**Braked swivel castor for light furniture and trolleys**

**Who needs it and why**
- Makers of cabinets, benches and trolleys buy castors in sets of four. Their users want to park the furniture with one foot, so that it neither rolls nor swings round.

**Product**
- A top-plate swivel castor with a foot-operated brake that stops both wheel and swivel.
- 500,000 a year.

**Must fit**
- Used beside our unbraked castors: wheel 50 mm, mounted height 73 ±1 mm.
- Frame rails 50 mm wide; the mounting may be 80 mm long.
- Four M6 screws, 49 to 55 mm apart lengthwise and 32 mm across.
- Nothing sweeps beyond 90 mm from the swivel axis. Unbraked, it turns full circle.

**Load and duty**
- 400 N rolling, 600 N standing, without permanent set.
- Indoors, smooth floors, walking speed, dust and damp mopping.
- A trolley of 160 kg on four castors starts with a push of 60 N or less.
- Up-and-down play in the swivel: 0.5 mm at most.
- Mass: 350 g at most.

**Brake**
- Locks and frees by foot with 100 N or less; survives a 200 N stamp.
- Locked, it leaves 25 mm of toe room above the floor.
- The locked wheel holds a pull of 80 N.
- The swivel catches within a 40° turn.
- 10,000 lockings.

**Cost and making**
- Making cost: 1.60 dollars at most.
- We are a sheet-metal press shop with some plastics moulding.
- We have no grinding, and assembly is by hand at benches.

**Design reasoning**

## What the loads do to a trailing wheel

The wheel must sit behind the swivel axis, or it won't trail. I put the axle 22 mm back. The 600 N then also tilts the fork, with 600 × 22 = 13.2 N m.

A shove on the locked castor twists the swivel. At 600 N and a floor friction of 0.6, that is 600 × 0.6 × 22 = 7.9 N m. The same 360 N acts 64 mm below the balls and tilts the fork sideways by 23.0 N m. With the 13.2 N m from the load, at right angles, that makes 26.6 N m.

The brake has two jobs at one pedal: press on the tread and lock the swivel.

## Choosing the layout

| Question | Options | Choice and reason |
|---|---|---|
| Swivel | One ball row; two rows | Two. To hold the load inside one row, its radius must reach 22 mm. With 5 mm of cup outside it, that is 54 mm across, on a 50 mm rail |
| Wheel bearing | Plain plastic bore on an 8 mm journal; ball bearings | Ball bearings. At a friction of 0.3, the plain bore alone takes 1600 × 0.3 × 4/25 = 77 N to start the trolley, against 60 |
| Wheel core | Steel; polypropylene | Polypropylene. The core's 9.3 cm³ weighs 8 g; in steel it would be 73 g, and the castor about 375 g |
| Brake | Pedal straight on the tread; separate shoe and swivel bolt; one rocking leaf | The leaf. The first leaves the swivel free, and the second needs more pieces and pivots |
| Fork | Zinc casting; pressed steel | Steel. A 3 mm zinc wall weighs 28% more per area than 2 mm steel, and pressing is our trade |

## A fork trapped between two rows of balls

The upper row has 24 balls of 4 mm at a radius of 16.5 mm, and the lower row 18 at 13 mm. The load line falls 5.5 mm outside the upper row, so the front of the crown bears on the lower row with about 600 × 5.5 / 29.5 = 112 N. The upper row takes 712 N. I estimate 300 N on its worst ball. In the sideways shove the lower row bears (26,600 − 600 × 16.5) / 29.5 = 566 N, and the upper row 1,166 N.

The crown is one S-shaped pressing: it cups the upper balls from below and the lower balls from above. All tracks have a radius of 2.1 mm, just over the ball's 2 mm. They are case-hardened and used as pressed, because we can't grind and the price wouldn't bear it.

The kingpin clamps plate and both cups solidly. Swivel play therefore comes from the depths of the pressings, 0.2 mm before paint, and not from the riveting force. The pin's 9 mm hexagon keys the lower cup to the plate.

## One leaf that brakes and locks

The leaf hangs under a rivet 10 mm behind the axle and 29.5 mm above it. Its rear end is a shoe behind the tread; its front arm carries two teeth under the lower cup. Rocking it presses the shoe on and lifts the teeth.

- **Released:** the shoe clears the tread by 2.4 mm, and the teeth lie 0.8 mm below the cup.
- **Pressed:** the leaf rocks about 10°. At a lever of 22 mm, the shoe would move 3.8 mm. Beyond the 2.4 mm gap, pin play, bending and the tread take up the rest.
- **Swivel:** twelve notches give a catch every 30°. The teeth mostly land between notches, so the arm must spring until a notch comes. That calls for hardened steel, 1.2 mm thick, with wide, round roots to its slits.

The twisting load puts 7.9 N m / 16.5 mm = 480 N on the teeth.

## A pedal that latches by passing dead centre

Two rounded noses on the pedal's cheeks ride up the leaf's ramp and over its crest. They pass dead centre at about 35°, and the pedal stops at 40°. The leaf's own force then holds it, without a separate catch.

A 200 N stamp at the tip bends the pedal's neck, 19 mm wide and 2 mm thick, behind the cheeks: 200 × 27.7 / 12.7 = 440 MPa. Mild steel yields at 235, so the pedal is hardened C45.

A small torsion spring on the leaf's rivet lifts the ramp against the noses. It thus returns leaf and pedal together.

## A wheel that clamps without squeezing its balls

Two 608 bearings have 8 mm bores, and an M6 bolt is enough. Two flanged bushes fill the difference. They meet in the middle and fill the 30 mm between the legs, so the bolt clamps legs and bushes only. The inner rings keep 0.5 mm of float.

The tread is a thermoplastic rubber on a polypropylene base, which fuses to the core. Polyurethane would wear longer, but doesn't bond to polypropylene.

## Pieces, materials and processes

At 500,000 a year, dies and moulds pay for themselves.

| Piece | Material | Process and what it asks |
|---|---|---|
| Top plate | DC01, 2 mm | Blanked, dished, pierced, painted; gentle slopes |
| Upper cup | DC01, 1.2 mm | Drawn, case-hardened, painted; no undercut |
| Lower cup | S235, 1.6 mm | Two draws, notched, case-hardened, painted; notches wider than the sheet is thick |
| Fork | S235, 2 mm | Two draws, pierced from the sides, crown case-hardened, painted; inside bends of 1.6 mm |
| Pedal | C45, 2 mm | Formed soft, hardened to 44 HRC, painted; cheeks bent to 3 mm inside |
| Brake leaf | C45, 1.2 mm | Progressive die, hardened to 48 HRC, blackened; bends of 1.8 mm or more |
| Return spring | 301 stainless, 1.1 mm | Coiled |
| Kingpin | C10C | Cold-headed, zinc plated, end spread at assembly |
| Brake rivets (2) | 23MnB4 | Cold-headed, zinc plated, hollow end rolled |
| Axle bushes (2) | C10C | Cold-formed, pierced, zinc plated; not ground |
| Wheel core | PP | Moulded with two slides; draft, walls under 4 mm |
| Tread | TPE-S, 95 Shore A | Moulded over the core |

Bought: 42 balls, two 608 bearings, M6 × 45 bolt, washer and lock nut.

## Built upside down

1. Stand the kingpin on its head. Add plate, upper cup, grease, upper balls and fork.
2. Add grease, lower balls and lower cup; spread the pin.
3. Slide in the greased pedal and rivet it.
4. Hold the spring over the fork's deck, lower the leaf's window over it, and rivet both.
5. Press the bearings into the moulded wheel and push in the bushes.
6. Drop the wheel between the legs; add bolt, washer and nut.

## Check against the brief

| Target | Verdict |
|---|---|
| Wheel 50 mm, height 73 mm | Met as drawn: 2 × 25 = 50 mm, and 73 mm from floor to plate top. The pressings' tolerances still have to be summed against the ±1 mm |
| 50 mm rail, 80 mm length | Met: plate 46 × 71 mm |
| Screws 49 to 55 × 32 mm | Met: the slots take 46 to 56 mm lengthwise |
| Sweep 90 mm, full circle | Met: 82 mm; no stop in the swivel |
| 400 N rolling, 600 N standing | **Missed by the leaf** when the locked castor is shoved, as told below the table. The rest is to be tested; I estimate 165 MPa in the fork at 600 N, of 235. The tilt from a sideways shove on the locked castor, 600 × 0.6 × 64 = 23 N m, isn't in that figure. It doubles the whole tilt to 26.6 N m, which may take the fork past its yield. That stress must be worked out before release, and the fork stiffened if it passes 235 MPa |
| Starting push 60 N | To be tested |
| Dust, damp mopping | To be tested. Most steel is painted, zinc plated or greased, but blackening alone protects the leaf poorly; if it rusts, it needs a zinc-flake coat |
| Swivel play 0.5 mm | Not shown: 0.2 mm as drawn, before paint. Whether the depth tolerances of cups and crown stay within the other 0.3 mm has to be worked out |
| Mass 350 g | Met: about 310 g |
| Pedal force 100 N | To be tested; estimated 40 N greased, 70 N dry, before the shoe is bent closer, which adds to both |
| 200 N stamp | Neck met, at 440 MPa of the 1,200 or so at which C45 of 44 HRC yields; whole brake to be tested |
| Toe room 25 mm | Met: 32 mm |
| Wheel holds 80 N | **Missed at the worst place.** New and at middle sizes, 170 N on the tread × 0.6 gives about 100 N. With the loosest rivets I estimate 66 N, and about 0.3 mm of wear also brings it below 80. Before release the shoe must be bent closer to the tread, so that 80 / 0.6 = 133 N still press on it with the loosest rivets and a worn tread. How much closer has to be worked out, as it costs pedal force and stress in the leaf |
| Swivel catches within 40° | Met: 30° at most |
| 10,000 lockings | To be tested; estimated 33,000 at middle sizes for the present leaf, and to be worked out again for the changed one, at the tight end too |
| 1.60 dollars | Not costed, which must be done before release. Served by unground tracks and bushes, bearing seats used as moulded, and one leaf for both locks |

Weak spots I accept:
- The teeth enter their notches by only about 1 mm, and by 0.8 mm at the loose end of the tolerances.
- The tread wears faster than polyurethane.

Two I can't accept. A shove on the locked castor under 600 N can set the leaf slightly, and the brief allows no set at that load. Before release the leaf must be wider where it yields; how much has to be worked out, and it may cost pedal force. And at the tight end of the tolerances, a spot in the leaf slightly passes its yield when the teeth land between notches. Width alone may not cure that, so the arm must be reshaped or the tolerances tightened. The model still has the old leaf, neither widened nor with its shoe bent closer.

design.py (build123d, millimetres) builds the pieces and their assembly, and ends with product, the parts list, where each made piece names the folder of its shop programs. Its other words: bodies: what moves as one, the first standing still; joins: how the copies of a body hold; joints: a tree, each at 0 in the pose drawn; after: joints that move first; holds_by: the pair that keeps a setting, or hand, or load; stops: copies that meet at the end of a range; followers: pushed along until they touch; springs: their two ends; order: each copy with the way it comes from, and how far; show: about six seconds of the product at work; stands: false if it is held, hung or bolted down; mounted: what a wall, door or bench holds; set: formed after fitting; carries: the load of its use; yearly: how many are made in a year; spec: the ratings, loads, sizes and flows of such a product.

FILE: design.py
"""50 mm top-plate swivel caster with a pedal that brakes the wheel and locks the swivel."""
from math import asin, atan2, cos, degrees, radians, sin, sqrt, tan

from build123d import *


def polar(length, angle):
    return Vector(length * cos(radians(angle)), length * sin(radians(angle)))


def slope(angle):
    return tan(radians(angle))


# Places in side view: the kingpin stands on x = 0, the floor is at height 0
WHEEL_R, OFFSET = 25, 22
AXLE, PEDAL_PIN, LEAF_PIN = Vector(-OFFSET, WHEEL_R), Vector(-45, 55), Vector(-32, 54.5)
PLATE_TURN = 7.5
PLAY, PIN_PLAY = 0.2, 0.1  # of kingpin and bolt in their holes, and of the brake's greased rivets

# Fork
FORK_T, FORK_HALF, SKIRT_R = 2, 17, 22
INSIDE = FORK_HALF - FORK_T
FORK_BEND = 0.8 * FORK_T  # inside the shoulder and the deck's edges, the tightest that S235 bends
SHELF_Z, SHOULDER_R = 64, FORK_BEND + FORK_T
DECK_Z, DECK_END, DECK_R, BLEND_R = 61, -38, SHOULDER_R, 5  # the deck behind the crown is drawn level
CROWN_HOLE_R, CROWN_DIP = 11.5, 25  # the hole's rim dips away from the upper cup, and seats the lower balls
LEG_OUTLINE = [(DECK_END, 70, 0), (DECK_END, 56.8, 1.2), (-40.5, 56.8, 1), (-42.8, 60, 3), (-50, 60, 4.8),
               (-50, 50, 5), (-28.4, 43, 11), (-30.7, 16, 3.5), (-14.2, 18.2, 4), (11, 53.3, 2),
               (16, 53.3, 6), (24, 55.3, 0), (24, 70, 0)]  # x, height, corner radius
FORM_END, FOOT_Z, EAR_L = DECK_END - 0.7, 14, 22  # where the drawn form ends before it is trimmed

# Ball races, packed with grease. The crown is an S that cups the upper row from below and the lower row from above
BALL_D, TRACK_R, END_PLAY = 4, 2.1, 0.2  # the paint takes 0.08 of the play
UPPER_BALLS, LOWER_BALLS, UPPER_R, LOWER_R = 24, 18, 16.5, 13
SEAT = TRACK_R - BALL_D / 2 - END_PLAY / 4  # from a ball's centre to that of its track
CROWN_LIP = degrees(asin((SKIRT_R - SHOULDER_R - UPPER_R) / (TRACK_R + SHOULDER_R)))
CROWN_FLANK = degrees(asin((UPPER_R - LOWER_R) / (2 * TRACK_R + FORK_T)))
CROWN_Z = SHELF_Z + (2 * TRACK_R + FORK_T) * (1 - cos(radians(CROWN_FLANK)))
UPPER_Z, LOWER_Z = SHELF_Z + TRACK_R - SEAT, CROWN_Z - FORK_T - TRACK_R + SEAT

# Top plate; its slots take M6 screws on 51 x 32
HEIGHT, PLATE_L, PLATE_W, PLATE_T, PLATE_CORNER = 73, 71, 46, 2, 4
SLOT_L, SLOT_W, SLOTS_X, SLOTS_Y = 11, 7, 51, 32
RING_R, RING_SLOPE, RECESS_R, DISH_SLOPE, DISH_BEND = 20.5, 6, 23.5, 28, 3
FLOOR_Z = 65.5  # underside of the dish

# Cups
CUP_T, CUP_R, CUP_SLOPE = 1.2, 21.5, 40
LOCK_T, LOCK_R, LOCK_SLOPE = 1.6, 18, 55  # lower cup
LOCK_Z = LOWER_Z + SEAT - TRACK_R - LOCK_T  # underside of its notched rim
NOTCHES, NOTCH_W, NOTCH_R = 12, 4, 14.7  # the notches' floors stay clear of the teeth's tips

# Kingpin
KING_HEAD_D, KING_HEAD_H = 13, 1.8
KING_AF, KING_END_D, KING_END_H = 9, 12.6, 2  # its hexagon keys the lower cup to the plate
KING_HOLE_AF, KING_GRIP = KING_AF + PLAY, PLATE_T + CUP_T + LOCK_T
KING_HEAD = [(0, KING_HEAD_H, 0), (KING_HEAD_D / 4, KING_HEAD_H, 10), (KING_HEAD_D / 2, KING_HEAD_H * 0.75, 0.8), (KING_HEAD_D / 2, 0, 0)]

# Brake rivets
RIVET_D, ROLL_D, ROLL_H, HOLLOW_D = 4, 6.2, 0.8, 3
RIVET_HEAD_D, RIVET_HEAD_H, HOLLOW_DEPTH = 7, 1.5, 0.8
PIN_HOLE = RIVET_D + PIN_PLAY
RIVET_HEAD = [(0, RIVET_HEAD_H, 0), (RIVET_HEAD_D / 2, RIVET_HEAD_H, 1.2), (RIVET_HEAD_D / 2, 0, 0), (RIVET_D / 2, 0, 0)]
RIVET_HOLLOW = [(HOLLOW_D / 2, HOLLOW_DEPTH - 2 * FORK_HALF, 0), (0, HOLLOW_DEPTH + HOLLOW_D / 3 - 2 * FORK_HALF, 0)]

# Brake leaf, a spring-tempered rocker: x along its plate, origin on its rivet. Runs are straights and (degrees, inner radius) bends
LEAF_T, LEAF_HALF, LEAF_BEND, RAMP_TILT, RAMP_L = 1.2, INSIDE - 0.3, 1.8, 54, 3.8
LEAF_TILT, LEAF_TRAVEL, CREST_X, CREST_R = 13.6, 11, -8.9, 2.8  # the plate hangs under the rivet, and bends over a crest into the ramp
RAMP_RUNS = [(RAMP_TILT - LEAF_TILT, CREST_R), RAMP_L]
SHOE_W, WING_R = 15.2, 0.5
SHOE_FILLET = 5  # where the shoe leaves the wide ramp
SHOE_RUNS = [*RAMP_RUNS, 2.5, (22, LEAF_BEND), 1.3, (-11, LEAF_BEND), 12.6]
DIMPLE_D, DIMPLE_H, DIMPLES_ALONG, DIMPLES_ACROSS = 1.2, 1, (3.8, 9), 8
EYE_R, EYE_WRAP, EYE_FROM = PIN_HOLE / 2, 300, 11
ARM_L, ARM_HALF, WAIST = 17.2, 4.9, (9, 3.8, 5)  # the lock arm tapers to a waist (x, half width, radius)
SLIT_ROOT, ARM_FILLET, EYE_FILLET = -2.6, 3.5, 2.5  # wide, round slits part the arm from the eyes
WINDOW_ENDS, WINDOW_W, WINDOW_R = (-3.2, 4.8), 4.8, 1  # for the spring
TOOTH_R, TOOTH_L, TOOTH_W = 16, 3.8, 3  # two teeth straddle a land of the lower cup, and reach in to this radius
TOOTH_TIP = Vector(ARM_L, polar(TOOTH_R, 180 / NOTCHES).Y)
TOOTH = [TOOTH_TIP + Vector(-back, side * TOOTH_W / 2).rotate(Axis.Z, -180 / NOTCHES) for back, side in ((TOOTH_L, -1), (0, -1), (0, 1), (TOOTH_L, 1))]
ARM_EDGE = [*[(p.X, p.Y, radius) for p, radius in zip(TOOTH, (1, 0.5, 0.5, 0))], WAIST,
            (SLIT_ROOT, ARM_HALF, ARM_FILLET), (SLIT_ROOT, EYE_FROM, EYE_FILLET)]

# Pedal: x along its back, origin on its rivet. Released, its cheeks butt on the deck's end; pressed, their toes meet the deck from below
PEDAL_T, PEDAL_TILT, PEDAL_HALF = 2, 9, INSIDE - 0.5
PEDAL_BEND = 1.5 * PEDAL_T  # inside the cheeks, the tightest that C45 bends
LIP_X, LIP_GAP, BUTT_STEP, CHEEK_X, GUSSET = 11, 0.3, 0.4, -7, 1
PAD_FOOT, PAD_FOOT_R, PAD_CREST, PAD_CREST_R, PAD_TIP = -9.6, 3, Vector(-16.7, 3), 18, Vector(-35.7, 1.1)  # heights over the back
PAD_HALF, PAD_FLARE_X, PAD_FLARE_R, PAD_TIP_R = 18, -11.5, 5, 15
RIBS, RIB_W, RIB_H = ((-25.5, 25), (-31.3, 17)), 4, 0.6  # x and length of each
BUTT_TOP, BUTT_FOOT = [(Vector(DECK_END - 0.15, z) - PEDAL_PIN).rotate(Axis.Z, -PEDAL_TILT) for z in (DECK_Z, DECK_Z - DECK_R)]
BACK_Z = BUTT_TOP.Y + LIP_GAP
TRAVEL = 40  # 5 degrees past dead centre
TOE_EDGE, TOE_Z = (9.3, 5.5), DECK_Z - FORK_T - 0.5 - PEDAL_PIN.Y  # as pressed: level, in the deck's corners

# The cheeks are the cam: their greased noses rest on the leaf's ramp, ride over its crest and pass dead centre
NOSE_R, NOSE_AT, SOLE_FALL = 1.5, -96.5, 24  # angles to the pedal's back
THROAT_RISE, THROAT_L = 49, 5.2  # the edge in front of the nose
CREST = LEAF_PIN + Vector(CREST_X, -EYE_R - LEAF_T - CREST_R).rotate(Axis.Z, LEAF_TILT)  # its centre
NOSE_ARM = ((PEDAL_PIN - CREST).dot(polar(1, RAMP_TILT + 90)) - CREST_R - LEAF_T - NOSE_R) / sin(radians(RAMP_TILT - PEDAL_TILT - NOSE_AT))
NOSE = polar(NOSE_ARM, NOSE_AT) + polar(NOSE_R / cos(radians((THROAT_RISE + SOLE_FALL) / 2)), (THROAT_RISE - SOLE_FALL) / 2 - 90)  # its corner, before rounding

# Return spring: on the leaf's rivet, in the leaf's window. Its legs spread between the deck and the lock arm
WIRE, COIL_R, COIL_PITCH, COIL_TURNS, PRELOAD = 1.1, 2.75, 1.2, 2.5, 20
DECK_LEG, ARM_LEG, WINDOW_END = 7, 6.5, Vector(WINDOW_ENDS[1], EYE_R)
DECK_RISE = degrees(asin((DECK_Z - FORK_T - WIRE / 2 - LEAF_PIN.Y) / Vector(DECK_LEG, COIL_R).length) - atan2(COIL_R, DECK_LEG))
ARM_RISE = LEAF_TILT + degrees(asin((COIL_R + WIRE / 2) / WINDOW_END.length) - atan2(WINDOW_END.Y, WINDOW_END.X))
COIL_WRAP = 360 * COIL_TURNS + ARM_RISE - DECK_RISE
COIL_L = COIL_PITCH * COIL_WRAP / 360

# Wheel, with a tread of thermoplastic rubber (TPE-S, 95 Shore A) that fuses to the PP core; the seats take 608 bearings, 8 x 22 x 7
CORE_R, RECESS_EDGE = 17.3, 15
TREAD_HALF, CORE_HALF, HUB_HALF = 11, 10.5, 10
BEARING_BORE, BEARING_D, BEARING_W, INNER_RING_D, RING_EDGE, SHIELD_DEPTH = 8, 22, 7, 12.5, 0.3, 0.4
SEAT_D, SEAT_DRAFT, SEAT_LEAD, SHOULDER_D = 21.8, 0.5, 0.4, 19.5  # used as moulded, 0.2 to 0.3 tight
BEAD_D, BEARING_OUT = 21.4, 9.4  # a bead in each seat's mouth snaps over the bearing's edge
BARREL_R, FLANGE_T, RIB_R, RIB_T, RIB_Z, KEY_T, DRAFT = 13.5, 2.6, 20, 2, 3.3, 2, 2  # under the tread
TREAD_SIDE = [(18.4, CORE_HALF, 0.4), (19.4, 9.8, 1), (21, TREAD_HALF, 2), (24.2, TREAD_HALF, 2.5),
              (WHEEL_R, 3, 30)]  # radius, half width, corner radius

# Axle: M6, class 4.8
BOLT_D, BOLT_L, HEX_AF, BOLT_HEAD_H, BOLT_TURN = 6, 45, 10, 4, 27
NUT_H, NUT_COLLAR_D, NUT_COLLAR_H = 5.2, 9.4, 1.8
WASHER_BORE, WASHER_D, WASHER_T = 6.4, 12, 1.6
AXLE_HOLE, BUSH_D, BUSH_FLANGE_D = BOLT_D + PLAY, 7.94, 11  # plated, the bush still slips into a 608's bore
BUSH_SHANK = BEARING_OUT + 0.25  # the bushes meet in the middle and leave the bearings end float
BUSH_LEAD = 0.6  # a chamfer leads the flange in between the legs
BUSH_SIDE = [(BUSH_FLANGE_D / 2 - BUSH_LEAD, INSIDE, 0), (BUSH_FLANGE_D / 2, INSIDE - BUSH_LEAD, 0), (BUSH_FLANGE_D / 2, BUSH_SHANK, 0),
             (BUSH_D / 2, BUSH_SHANK, 0), (BUSH_D / 2, 0.4, 0), (BUSH_D / 2 - 0.2, 0, 0)]


def rounded(corners, close=False):
    """A line through corners (u, v, radius)."""
    radii = [c[2] for c in corners]
    with BuildLine() as line:
        FilletPolyline([c[:2] for c in corners], radius=radii if close else radii[1:-1], close=close)
    return line.wire()


def both_sides(half):
    """The face inside half an outline and its mirror image about the u axis."""
    return Face(rounded(half + [(u, -v, radius) for u, v, radius in half[::-1] if v], close=True))


def pressed(corners, thick):
    """Section of a pressing whose underside runs through the corners toward +u."""
    return Face(rounded(corners).offset_2d(thick, side=Side.LEFT))


def bent(x, heading, runs):
    """Section of a strip that leaves the leaf's plate at x, and the plane of its tip."""
    at, way = Vector(x, -EYE_R - LEAF_T / 2), polar(1, heading)
    with BuildLine() as middle:
        for run in runs:
            edge = JernArc(at, way, run[1] + LEAF_T / 2, run[0]) if isinstance(run, tuple) else Line(at, at + way * run)
            at, way = edge @ 1, edge % 1
    with BuildSketch(Plane.XZ) as section:
        trace(middle.edges(), LEAF_T)
    return section.sketch, Plane((at.X, 0, at.Y), x_dir=(-way.X, 0, -way.Y), z_dir=(-way.Y, 0, way.X))


def turned(section):
    with BuildPart() as body:
        with BuildSketch(Plane.XZ):
            add(section)
        revolve(axis=Axis.Z)
    return body.part


def dish(under, fall):
    """Corners of the dish that plate and upper cup share, up to the ridge over the balls; under: depth below the plate."""
    radius = TRACK_R + CUP_T - under
    ridge = Vector(UPPER_R, UPPER_Z - SEAT) + polar(radius / cos(radians((DISH_SLOPE + fall) / 2)), 90 + (DISH_SLOPE - fall) / 2)
    floor = FLOOR_Z - under
    return [(0, floor, 0), (ridge.X - (ridge.Y - floor) / slope(DISH_SLOPE), floor, DISH_BEND + under), (ridge.X, ridge.Y, radius)]


def plate_form():
    inner = dish(0, RING_SLOPE)
    ring_z = inner[-1][1] - (RING_R - inner[-1][0]) * slope(RING_SLOPE)
    return turned(pressed([*inner, (RING_R, ring_z, DISH_BEND), (RECESS_R, HEIGHT - PLATE_T, DISH_BEND), (PLATE_L * 0.7, HEIGHT - PLATE_T, 0)], PLATE_T))


def make_top_plate():
    with BuildPart() as plate:
        add(plate_form())
        with BuildSketch():
            RectangleRounded(PLATE_L, PLATE_W, PLATE_CORNER)
            RegularPolygon(KING_HOLE_AF / 2, 6, major_radius=False, mode=Mode.SUBTRACT)
            with GridLocations(SLOTS_X, SLOTS_Y, 2, 2):
                SlotOverall(SLOT_L, SLOT_W, mode=Mode.SUBTRACT)
        extrude(amount=HEIGHT + 1, mode=Mode.INTERSECT)
    return plate.part


def upper_cup_form(rim_r=CUP_R):
    inner = dish(CUP_T, CUP_SLOPE)
    return turned(pressed([*inner, (rim_r, inner[-1][1] - (rim_r - inner[-1][0]) * slope(CUP_SLOPE), 0)], CUP_T))


def make_upper_cup():
    with BuildPart() as cup:
        add(upper_cup_form())
        with BuildSketch():
            Circle(CUP_R)
            RegularPolygon(KING_HOLE_AF / 2, 6, major_radius=False, mode=Mode.SUBTRACT)
        extrude(amount=HEIGHT, mode=Mode.INTERSECT)
    return cup.part


def lower_cup_form(rim_r=LOCK_R):
    floor, foot = FLOOR_Z - CUP_T - LOCK_T, LOWER_R - (TRACK_R + LOCK_T) * slope(LOCK_SLOPE / 2)
    return turned(pressed([(0, floor, 0), (foot - (floor - LOCK_Z) / slope(LOCK_SLOPE), floor, LOCK_T),
                           (foot, LOCK_Z, TRACK_R + LOCK_T), (rim_r, LOCK_Z, 0)], LOCK_T))


def make_lower_cup():
    with BuildPart() as cup:
        add(lower_cup_form())
        with BuildSketch():
            RegularPolygon(KING_HOLE_AF / 2, 6, major_radius=False)
            with PolarLocations(LOCK_R, NOTCHES, 180 / NOTCHES):
                RectangleRounded(2 * (LOCK_R - NOTCH_R), NOTCH_W, LOCK_T / 2)
        extrude(amount=HEIGHT, mode=Mode.SUBTRACT)
    return cup.part


def crown_section():
    """Up the skirt, over the shoulder, through the upper track and over the lower one to the axis."""
    with BuildLine() as line:
        edge = Polyline((0, FOOT_Z), (SKIRT_R, FOOT_Z), (SKIRT_R, SHELF_Z + TRACK_R - (TRACK_R + SHOULDER_R) * cos(radians(CROWN_LIP))))
        for radius, turn in ((SHOULDER_R, 90 + CROWN_LIP), (TRACK_R, -CROWN_LIP - CROWN_FLANK), (TRACK_R + FORK_T, CROWN_FLANK + CROWN_DIP), (FORK_T, -CROWN_DIP)):
            edge = JernArc(edge @ 1, edge % 1, radius, turn)
        Polyline(edge @ 1, (0, (edge @ 1).Y), (0, FOOT_Z))
    return Face(line.wire())


def fork_body():
    """The solid inside the fork's outer face: round crown and skirt, blended into the channel behind."""
    with BuildPart() as body:
        add(turned(crown_section()))
        with BuildSketch(Plane.YZ) as channel:
            with Locations((0, FOOT_Z)):
                Rectangle(2 * FORK_HALF, DECK_Z - FOOT_Z, align=(Align.CENTER, Align.MIN))
            fillet(channel.vertices().group_by(Axis.Y)[-1], DECK_R)
        extrude(amount=FORM_END)
        fillet([e for e in body.edges(Select.NEW) if e.center().Z > FOOT_Z + 1], BLEND_R)
    return body.part


def fork_form():
    with BuildPart() as form:
        add(fork_body())
        offset(amount=-FORK_T, openings=[form.faces().sort_by(axis)[0] for axis in (Axis.X, Axis.Z)])
    return form.part


def make_fork():
    with BuildPart() as fork:
        add(fork_form())
        with Locations(*[(FORM_END, side * (INSIDE + FORK_T / 2), FOOT_Z) for side in (-1, 1)]):
            Box(EAR_L, FORK_T, DECK_Z - FOOT_Z, align=(Align.MAX, Align.CENTER, Align.MIN))  # ears
        with BuildSketch(Plane.XZ):
            add(Face(rounded(LEG_OUTLINE, close=True)))
            with Locations(PEDAL_PIN, LEAF_PIN):
                Circle(PIN_HOLE / 2, mode=Mode.SUBTRACT)
            with Locations(AXLE):
                Circle(AXLE_HOLE / 2, mode=Mode.SUBTRACT)
        extrude(amount=SKIRT_R + 1, both=True, mode=Mode.INTERSECT)
        with Locations((0, 0, SHELF_Z)):
            Cylinder(CROWN_HOLE_R, 4 * FORK_T, mode=Mode.SUBTRACT)
    return fork.part


def pad_form(beyond=1):
    """The pedal's back and ribbed pad before they are trimmed."""
    crest, way = PAD_CREST + Vector(0, BACK_Z), (PAD_TIP - PAD_CREST).normalized()
    tip = PAD_TIP + Vector(0, BACK_Z) + way * beyond
    up = Vector(way.Y, 0, -way.X)
    with BuildPart() as pad:
        with BuildSketch(Plane.XZ):
            add(pressed([(tip.X, tip.Y, 0), (crest.X, crest.Y, PAD_CREST_R), (PAD_FOOT, BACK_Z, PAD_FOOT_R + PEDAL_T), (LIP_X + beyond, BACK_Z, 0)], PEDAL_T))
        extrude(amount=PAD_HALF + beyond, both=True)
        for x, length in RIBS:
            at = crest + way * ((x - crest.X) / way.X)
            for lift, mode in ((PEDAL_T, Mode.ADD), (0, Mode.SUBTRACT)):
                with BuildSketch(Plane(Vector(at.X, 0, at.Y) + up * lift, x_dir=(0, 1, 0), z_dir=up)):
                    SlotOverall(length, RIB_W)
                extrude(amount=RIB_H, taper=60, mode=mode)
    return pad.part


def pedal_plan():
    neck = PEDAL_HALF - PEDAL_T - PEDAL_BEND
    half = [(LIP_X, neck, 1.5), (PAD_FOOT - 0.4, neck, 1.5), (PAD_FLARE_X, PAD_HALF, PAD_FLARE_R), (PAD_TIP.X, PAD_HALF, PAD_TIP_R)]
    return both_sides(half)


def cheek_outline():
    """A cheek in side view, with its heel, its nose and its toe."""
    toe, instep = [Vector(x, TOE_Z).rotate(Axis.Z, -PEDAL_TILT - TRAVEL) for x in TOE_EDGE]
    top, heel, throat = BACK_Z + PEDAL_T + 1, NOSE.Y + (NOSE.X - CHEEK_X) * slope(SOLE_FALL), NOSE + polar(THROAT_L, THROAT_RISE)
    return Face(rounded([(CHEEK_X - GUSSET, top, 0), (CHEEK_X - GUSSET, BACK_Z, 0), (CHEEK_X, BACK_Z - 2 * GUSSET, 3), (CHEEK_X, heel, 1),
                         (NOSE.X, NOSE.Y, NOSE_R), (throat.X, throat.Y, 2), (toe.X, toe.Y, 0.6), (instep.X, instep.Y, 2),
                         (BUTT_FOOT.X, BUTT_FOOT.Y, 0), (BUTT_TOP.X, BUTT_TOP.Y, 0),
                         (BUTT_TOP.X + BUTT_STEP, BACK_Z, 0), (BUTT_TOP.X + BUTT_STEP, top, 0)], close=True))


def pedal_channel(inset, depth=2 - NOSE.Y):
    """Section inside the outer (inset 0) or inner face (inset PEDAL_T) of back and cheeks."""
    half, top, bend = PEDAL_HALF - inset, BACK_Z + PEDAL_T - inset, PEDAL_BEND + PEDAL_T - inset
    return Face(rounded([(-half, -depth, 0), (half, -depth, 0), (half, top, bend), (-half, top, bend)], close=True))


def make_pedal():
    with BuildPart() as cheeks:
        with BuildSketch(Plane.YZ):
            add(pedal_channel(0))
            add(pedal_channel(PEDAL_T), mode=Mode.SUBTRACT)
        extrude(amount=LIP_X, both=True)
        with BuildSketch(Plane.XZ):
            add(cheek_outline())
            Circle(PIN_HOLE / 2, mode=Mode.SUBTRACT)
        extrude(amount=PAD_HALF, both=True, mode=Mode.INTERSECT)
    with BuildPart() as pedal:
        add(pad_form())
        with BuildSketch():
            add(pedal_plan())
        extrude(amount=3 * BACK_Z, mode=Mode.INTERSECT)
        add(cheeks.part)
    return pedal.part

def make_brake_leaf():
    shoe, shoe_tip = bent(CREST_X, 180, SHOE_RUNS)
    with BuildPart() as leaf:
        extrude(shoe, amount=LEAF_HALF, both=True)
        with BuildSketch(bent(CREST_X, 180, RAMP_RUNS)[1]):  # the wide ramp ends, and the shoe runs on
            add(both_sides([(-20, SHOE_W / 2, 0), (0, SHOE_W / 2, SHOE_FILLET), (0, LEAF_HALF, WING_R), (10, LEAF_HALF, 0)]))
        extrude(amount=10, both=True, mode=Mode.INTERSECT)
        with BuildSketch(Plane.XY.offset(-EYE_R)):
            add(both_sides([*ARM_EDGE, (0, EYE_FROM, 0), (0, LEAF_HALF, 0), (CREST_X, LEAF_HALF, 0)]))
            with Locations((sum(WINDOW_ENDS) / 2, 0)):
                RectangleRounded(WINDOW_ENDS[1] - WINDOW_ENDS[0], WINDOW_W, WINDOW_R, mode=Mode.SUBTRACT)
        extrude(amount=-LEAF_T)
        for side in (-1, 1):
            extrude(Pos(0, side * EYE_FROM) * bent(0, 0, [(EYE_WRAP, EYE_R)])[0], amount=LEAF_HALF - EYE_FROM, dir=(0, side, 0))
        for lift, mode in ((LEAF_T / 2, Mode.ADD), (-LEAF_T / 2, Mode.SUBTRACT)):
            with Locations(shoe_tip), Locations(*[(x, side * DIMPLES_ACROSS / 2, lift) for x in DIMPLES_ALONG for side in (-1, 1)]):
                Cone(DIMPLE_D / 2 + DIMPLE_H, DIMPLE_D / 2, DIMPLE_H, align=(Align.CENTER, Align.CENTER, Align.MIN), mode=mode)
    return leaf.part


def spring_path():
    """From the tip of the deck's leg round the coil, whose axis is z, to the tip of the arm's leg."""
    coil = Rot(0, 0, DECK_RISE + 90) * Helix(COIL_PITCH, COIL_L, COIL_R)
    upper, lower = Line(coil @ 0 + polar(DECK_LEG, DECK_RISE), coil @ 0), Line(coil @ 1, coil @ 1 + polar(ARM_LEG, ARM_RISE))
    return Wire([upper.edge(), coil.edge(), lower.edge()])


def make_return_spring():
    path = spring_path()
    with BuildPart() as spring:
        with BuildSketch(Plane(path @ 0, z_dir=path % 0)):
            Circle(WIRE / 2)
        sweep(path=path)
    return spring.part


def make_kingpin():
    with BuildPart() as pin:
        add(turned(Face(rounded([*KING_HEAD, (0, 0, 0)], close=True))))
        with BuildSketch():
            RegularPolygon(KING_AF / 2, 6, major_radius=False)
        extrude(amount=-KING_GRIP)
        with BuildSketch(Plane.XY.offset(-KING_GRIP)):
            Circle(KING_END_D / 2)
        extrude(amount=-KING_END_H)
        fillet(pin.edges().sort_by(Axis.Z)[0], KING_END_H * 0.7)
    return pin.part


def make_brake_rivet():
    grip = 2 * FORK_HALF
    roll = [(RIVET_D / 2, -grip, 0), (ROLL_D / 2, -grip, 0), (ROLL_D / 2, -grip - ROLL_H, 0.6), (HOLLOW_D / 2, -grip - ROLL_H, 0.9)]
    return turned(Face(rounded(RIVET_HEAD + roll + RIVET_HOLLOW, close=True)))


def make_wheel_core():
    groove, seat = CORE_HALF - FLANGE_T, BEARING_OUT - BEARING_W
    rib_root = RIB_T / 2 + (RIB_R - BARREL_R) * slope(DRAFT)
    half = [(BARREL_R, RIB_Z - rib_root, 0.8), (RIB_R, RIB_Z - RIB_T / 2, 0.5), (RIB_R, RIB_Z + RIB_T / 2, 0.5), (BARREL_R, RIB_Z + rib_root, 0.8),
            (BARREL_R, groove - (CORE_R - BARREL_R) * slope(DRAFT), 0.8), (CORE_R, groove, 0), (CORE_R, CORE_HALF, 0),
            (RECESS_EDGE + CORE_HALF - HUB_HALF, CORE_HALF, 0), (RECESS_EDGE, HUB_HALF, 0), (BEAD_D / 2 + SEAT_LEAD, HUB_HALF, 0),
            (BEAD_D / 2, BEARING_OUT, 0), (SEAT_D / 2, BEARING_OUT - RING_EDGE, 0), (SEAT_D / 2 - BEARING_W * slope(SEAT_DRAFT), seat, RING_EDGE), (SHOULDER_D / 2, seat, 0), (SHOULDER_D / 2 - seat * slope(DRAFT), 0, 0)]
    with BuildPart() as core:
        add(turned(both_sides(half)))
        with BuildSketch():  # two cross ribs key the tread
            Circle(CORE_R)
            Circle(BARREL_R - 1, mode=Mode.SUBTRACT)
            Rectangle(KEY_T, 2 * RIB_R, mode=Mode.INTERSECT)
        extrude(amount=groove, both=True)
    return core.part


def tread_body():
    flange = CORE_HALF - FLANGE_T / 2
    half = [(BARREL_R, flange, 0), (CORE_R, flange, 0), (CORE_R, CORE_HALF, 0), *TREAD_SIDE]
    return turned(both_sides(half))


def make_tread():
    with BuildPart() as tread:
        add(tread_body())
        add(make_wheel_core(), mode=Mode.SUBTRACT)
    return tread.part


def make_axle_bush():
    return turned(Face(rounded([(AXLE_HOLE / 2, INSIDE, 0), *BUSH_SIDE, (AXLE_HOLE / 2, 0, 0)], close=True)))


def make_ring(bore, outside, width=BEARING_W, shield=False):
    with BuildPart() as ring:
        with BuildSketch():
            Circle(outside / 2)
            Circle(bore / 2, mode=Mode.SUBTRACT)
        extrude(amount=width)
        if shield:
            chamfer(ring.edges().filter_by(GeomType.CIRCLE).group_by(SortBy.RADIUS)[-1], RING_EDGE)
            with Locations((0, 0, 0), (0, 0, width)):
                Cylinder(SHOULDER_D / 2, 2 * SHIELD_DEPTH, mode=Mode.SUBTRACT)
    return ring.part


def hexagon(height):
    corner = HEX_AF / sqrt(3)
    edge = (corner - HEX_AF / 2) * slope(30)
    with BuildPart() as body:
        with BuildSketch():
            RegularPolygon(corner, 6)
        extrude(amount=height)
        with BuildSketch(Plane.XZ):
            Polygon((0, 0), (corner, 0), (corner, height - edge), (HEX_AF / 2, height), (0, height), align=None)
        revolve(axis=Axis.Z, mode=Mode.INTERSECT)
    return body.part


def make_axle_bolt():
    with BuildPart() as bolt:
        add(hexagon(BOLT_HEAD_H))
        Cylinder(BOLT_D / 2, BOLT_L, align=(Align.CENTER, Align.CENTER, Align.MAX))
        chamfer(bolt.edges().sort_by(Axis.Z)[0], 0.6)
    return bolt.part


def make_lock_nut():
    with BuildPart() as nut:
        add(hexagon(NUT_H))
        Cylinder(NUT_COLLAR_D / 2, NUT_H + NUT_COLLAR_H, align=(Align.CENTER, Align.CENTER, Align.MIN))
        fillet(nut.edges().sort_by(Axis.Z)[-1], 0.7)
        Hole(BOLT_D / 2)
    return nut.part


def make_ball():
    with BuildPart() as ball:
        Sphere(BALL_D / 2)
    return ball.part


def spot(place, y=0):
    return [place.X, y, place.Y]


def across(place, side, distance):
    """On a cross axis, at a distance from the middle, with z pointing out to that side (-1: the near one)."""
    return Location(spot(place, side * distance), (-90 * side, 0, 0))


SPRING_PLACE = across(LEAF_PIN, -1, -COIL_L / 2)

if __name__ == "__main__":
    turn, ball, rivet, bush = Rot(0, 0, PLATE_TURN), make_ball(), make_brake_rivet(), make_axle_bush()
    inner, outer = make_ring(BEARING_BORE, INNER_RING_D), make_ring(INNER_RING_D + PLAY, BEARING_D, shield=True)
    assembly = Compound(children=[
        turn * make_top_plate(),  # Top plate-1
        turn * make_upper_cup(),  # Upper cup-1
        turn * make_lower_cup(),  # Lower cup-1
        turn * Pos(0, 0, FLOOR_Z + PLATE_T) * make_kingpin(),  # Kingpin-1
        *[Pos(0, 0, UPPER_Z) * place * ball for place in PolarLocations(UPPER_R, UPPER_BALLS)],  # Ball
        *[Pos(0, 0, LOWER_Z) * place * ball for place in PolarLocations(LOWER_R, LOWER_BALLS)],  # Ball
        Location() * make_fork(),  # Fork-1
        Location(spot(PEDAL_PIN), (0, -PEDAL_TILT, 0)) * make_pedal(),  # Pedal-1
        Location(spot(LEAF_PIN), (0, -LEAF_TILT, 0)) * make_brake_leaf(),  # Brake leaf-1
        SPRING_PLACE * make_return_spring(),  # Return spring-1
        *[across(pin, 1, FORK_HALF) * rivet for pin in (PEDAL_PIN, LEAF_PIN)],  # Brake rivet
        across(AXLE, -1, 0) * make_wheel_core(),  # Wheel core-1
        across(AXLE, -1, 0) * make_tread(),  # Tread-1
        *[across(AXLE, side, BEARING_OUT - BEARING_W) * outer for side in (-1, 1)],  # Bearing outer ring
        *[across(AXLE, side, BEARING_OUT - BEARING_W) * inner for side in (-1, 1)],  # Bearing inner ring
        *[across(AXLE, side, 0) * bush for side in (-1, 1)],  # Axle bush
        across(AXLE, -1, FORK_HALF) * Rot(0, 0, BOLT_TURN) * make_axle_bolt(),  # Axle bolt-1
        across(AXLE, 1, FORK_HALF) * make_ring(WASHER_BORE, WASHER_D, WASHER_T),  # Washer-1
        across(AXLE, 1, FORK_HALF + WASHER_T) * make_lock_nut(),  # Lock nut-1
    ])

UP, DOWN, NEAR, FAR = [0, 0, 1], [0, 0, -1], [0, -1, 0], [0, 1, 0]
BALLS = [f"Ball-{k + 1}" for k in range(UPPER_BALLS + LOWER_BALLS)]
SPRING_TIPS = [list((SPRING_PLACE * spring_path()) @ end) for end in (0, 1)]
product = {
    "name": "50 mm swivel caster with pedal brake",
    "yearly": 500000,
    "pieces": {
        "Top plate": {"folder": "top_plate", "material": "steel DC01", "finish": "black paint"},
        "Upper cup": {"folder": "upper_cup", "material": "steel DC01", "finish": "black paint"},
        "Lower cup": {"folder": "lower_cup", "material": "mild steel S235", "finish": "black paint"},
        "Fork": {"folder": "fork", "material": "mild steel S235", "finish": "black paint"},
        "Pedal": {"folder": "pedal", "material": "steel C45", "finish": "black paint"},
        "Brake leaf": {"folder": "brake_leaf", "material": "steel C45", "finish": "blackened steel"},
        "Return spring": {"folder": "return_spring", "material": "stainless spring steel 301", "finish": "stainless steel"},
        "Kingpin": {"folder": "kingpin", "material": "cold-heading steel C10C", "finish": "zinc steel", "set": True},
        "Brake rivet": {"folder": "brake_rivet", "material": "bolt steel 23MnB4", "finish": "zinc steel", "set": True},
        "Axle bush": {"folder": "axle_bush", "material": "cold-heading steel C10C", "finish": "zinc steel"},
        "Wheel core": {"folder": "wheel_core", "material": "PP", "finish": "#e6e4e0 plastic"},
        "Tread": {"folder": "tread", "material": "TPE", "finish": "black plastic"},
        "Ball": {"bought": f"BALL {BALL_D}"},
        "Bearing outer ring": {"bought": "BEARING 608", "finish": "polished steel"},
        "Bearing inner ring": {"bought": "BEARING 608", "finish": "polished steel"},
        "Axle bolt": {"bought": f"ISO4017 M{BOLT_D}x{BOLT_L}", "finish": "zinc steel"},
        "Washer": {"bought": f"ISO7089 M{BOLT_D}", "finish": "zinc steel"},
        "Lock nut": {"bought": f"ISO10511 M{BOLT_D}", "finish": "zinc steel"}},
    "bodies": {
        "plate": ["Top plate-1", "Upper cup-1", "Lower cup-1", "Kingpin-1", *BALLS],
        "fork": ["Fork-1", "Brake rivet-1", "Brake rivet-2", "Return spring-1", "Axle bolt-1", "Washer-1", "Lock nut-1",
                 "Axle bush-1", "Axle bush-2", "Bearing inner ring-1", "Bearing inner ring-2"],
        "wheel": ["Wheel core-1", "Tread-1", "Bearing outer ring-1", "Bearing outer ring-2"],
        "pedal": ["Pedal-1"],
        "leaf": ["Brake leaf-1"]},
    "joins": [["Kingpin-1", "Lower cup-1", "stake"], ["Brake rivet-1", "Fork-1", "stake"], ["Brake rivet-2", "Fork-1", "stake"],
              ["Tread-1", "Wheel core-1", "overmould"],
              *[[f"Bearing outer ring-{n}", "Wheel core-1", how] for n in (1, 2) for how in ("press", "snap")]],
    "joints": [
        {"name": "swivel", "type": "hinge", "on": "plate", "moves": "fork", "at": [0, 0, SHELF_Z], "axis": UP},
        {"name": "wheel", "type": "hinge", "on": "fork", "moves": "wheel", "at": spot(AXLE), "axis": FAR},
        {"name": "pedal", "type": "hinge", "on": "fork", "moves": "pedal", "at": spot(PEDAL_PIN), "axis": NEAR, "range": [0, TRAVEL],
         "after": {"swivel": PLATE_TURN}, "holds_by": ["Brake leaf-1", "Pedal-1"]},
        # The teeth go home only at a notch. Between notches the pedal latches too: the leaf springs 1 under 40 N until one comes
        {"name": "leaf", "type": "hinge", "on": "fork", "moves": "leaf", "at": spot(LEAF_PIN), "axis": NEAR, "range": [0, LEAF_TRAVEL]}],
    "stops": [{"joint": "pedal", "at": 0, "between": ["Pedal-1", "Fork-1"]},
              {"joint": "pedal", "at": TRAVEL, "between": ["Pedal-1", "Fork-1"]}],
    "followers": [{"joint": "leaf", "between": ["Brake leaf-1", "Pedal-1"], "toward": -1}],
    "springs": [{"copy": "Return spring-1", "from": ["fork", SPRING_TIPS[0]], "to": ["leaf", SPRING_TIPS[1]]}],
    "order": [
        {"put": ["Kingpin-1"]},  # it stands on its head while the swivel is built on it; both tracks are greased before the balls go in
        {"put": ["Top plate-1"], "from": DOWN, "travel": 15},
        {"put": ["Upper cup-1"], "from": DOWN, "travel": 15},
        {"put": BALLS[:UPPER_BALLS], "from": DOWN, "travel": 15},
        {"put": ["Fork-1"], "from": DOWN, "travel": 20},
        {"put": BALLS[UPPER_BALLS:], "from": DOWN, "travel": 55},
        {"put": ["Lower cup-1"], "from": DOWN, "travel": 55},
        {"put": ["Pedal-1"], "from": [-1, 0, 0], "travel": 25},
        {"put": ["Brake rivet-1"], "from": FAR, "travel": 45},
        {"put": ["Return spring-1"], "from": DOWN, "travel": 50},  # a clamp holds it over the deck of the upturned fork
        {"put": ["Brake leaf-1"], "from": DOWN, "travel": 50},  # its window goes over the coil, and the rivet then pins both
        {"put": ["Brake rivet-2"], "from": FAR, "travel": 45},
        {"group": "wheel", "steps": [
            {"put": ["Wheel core-1"]},
            {"put": ["Tread-1"], "from": NEAR, "travel": 25},
            {"put": ["Bearing outer ring-1", "Bearing inner ring-1"], "from": NEAR, "travel": 15},
            {"put": ["Bearing outer ring-2", "Bearing inner ring-2"], "from": FAR, "travel": 15},
            {"put": ["Axle bush-1"], "from": NEAR, "travel": 20},
            {"put": ["Axle bush-2"], "from": FAR, "travel": 20}]},
        {"put": ["@wheel"], "from": DOWN, "travel": 45},
        {"put": ["Axle bolt-1"], "from": NEAR, "travel": 50},
        {"put": ["Washer-1"], "from": FAR, "travel": 15},
        {"put": ["Lock nut-1"], "from": FAR, "travel": 15}],
    "show": [{"move": {"wheel": 540}, "seconds": 1.2},
             {"move": {"swivel": 360 + PLATE_TURN, "wheel": 1080}, "seconds": 2.2},
             {"move": {"pedal": TRAVEL}, "seconds": 1.2},
             {"move": {"pedal": 0}, "seconds": 1},
             {"move": {"wheel": 1440}, "seconds": 0.8}],
    "carries": [{"on": ["Tread-1"], "newtons": 600, "way": UP}],  # standing; 400 rolling
    "stands": False,
    "mounted": ["Top plate-1"],
    "spec": {"size": [None, None, HEIGHT], "grams": 310, "loads": [{"joint": "pedal", "newtons": 200}],
             "work": [{"drive": "pedal", "by": "foot", "out": "leaf", "travel": 10, "newtons": 3500}]},
}
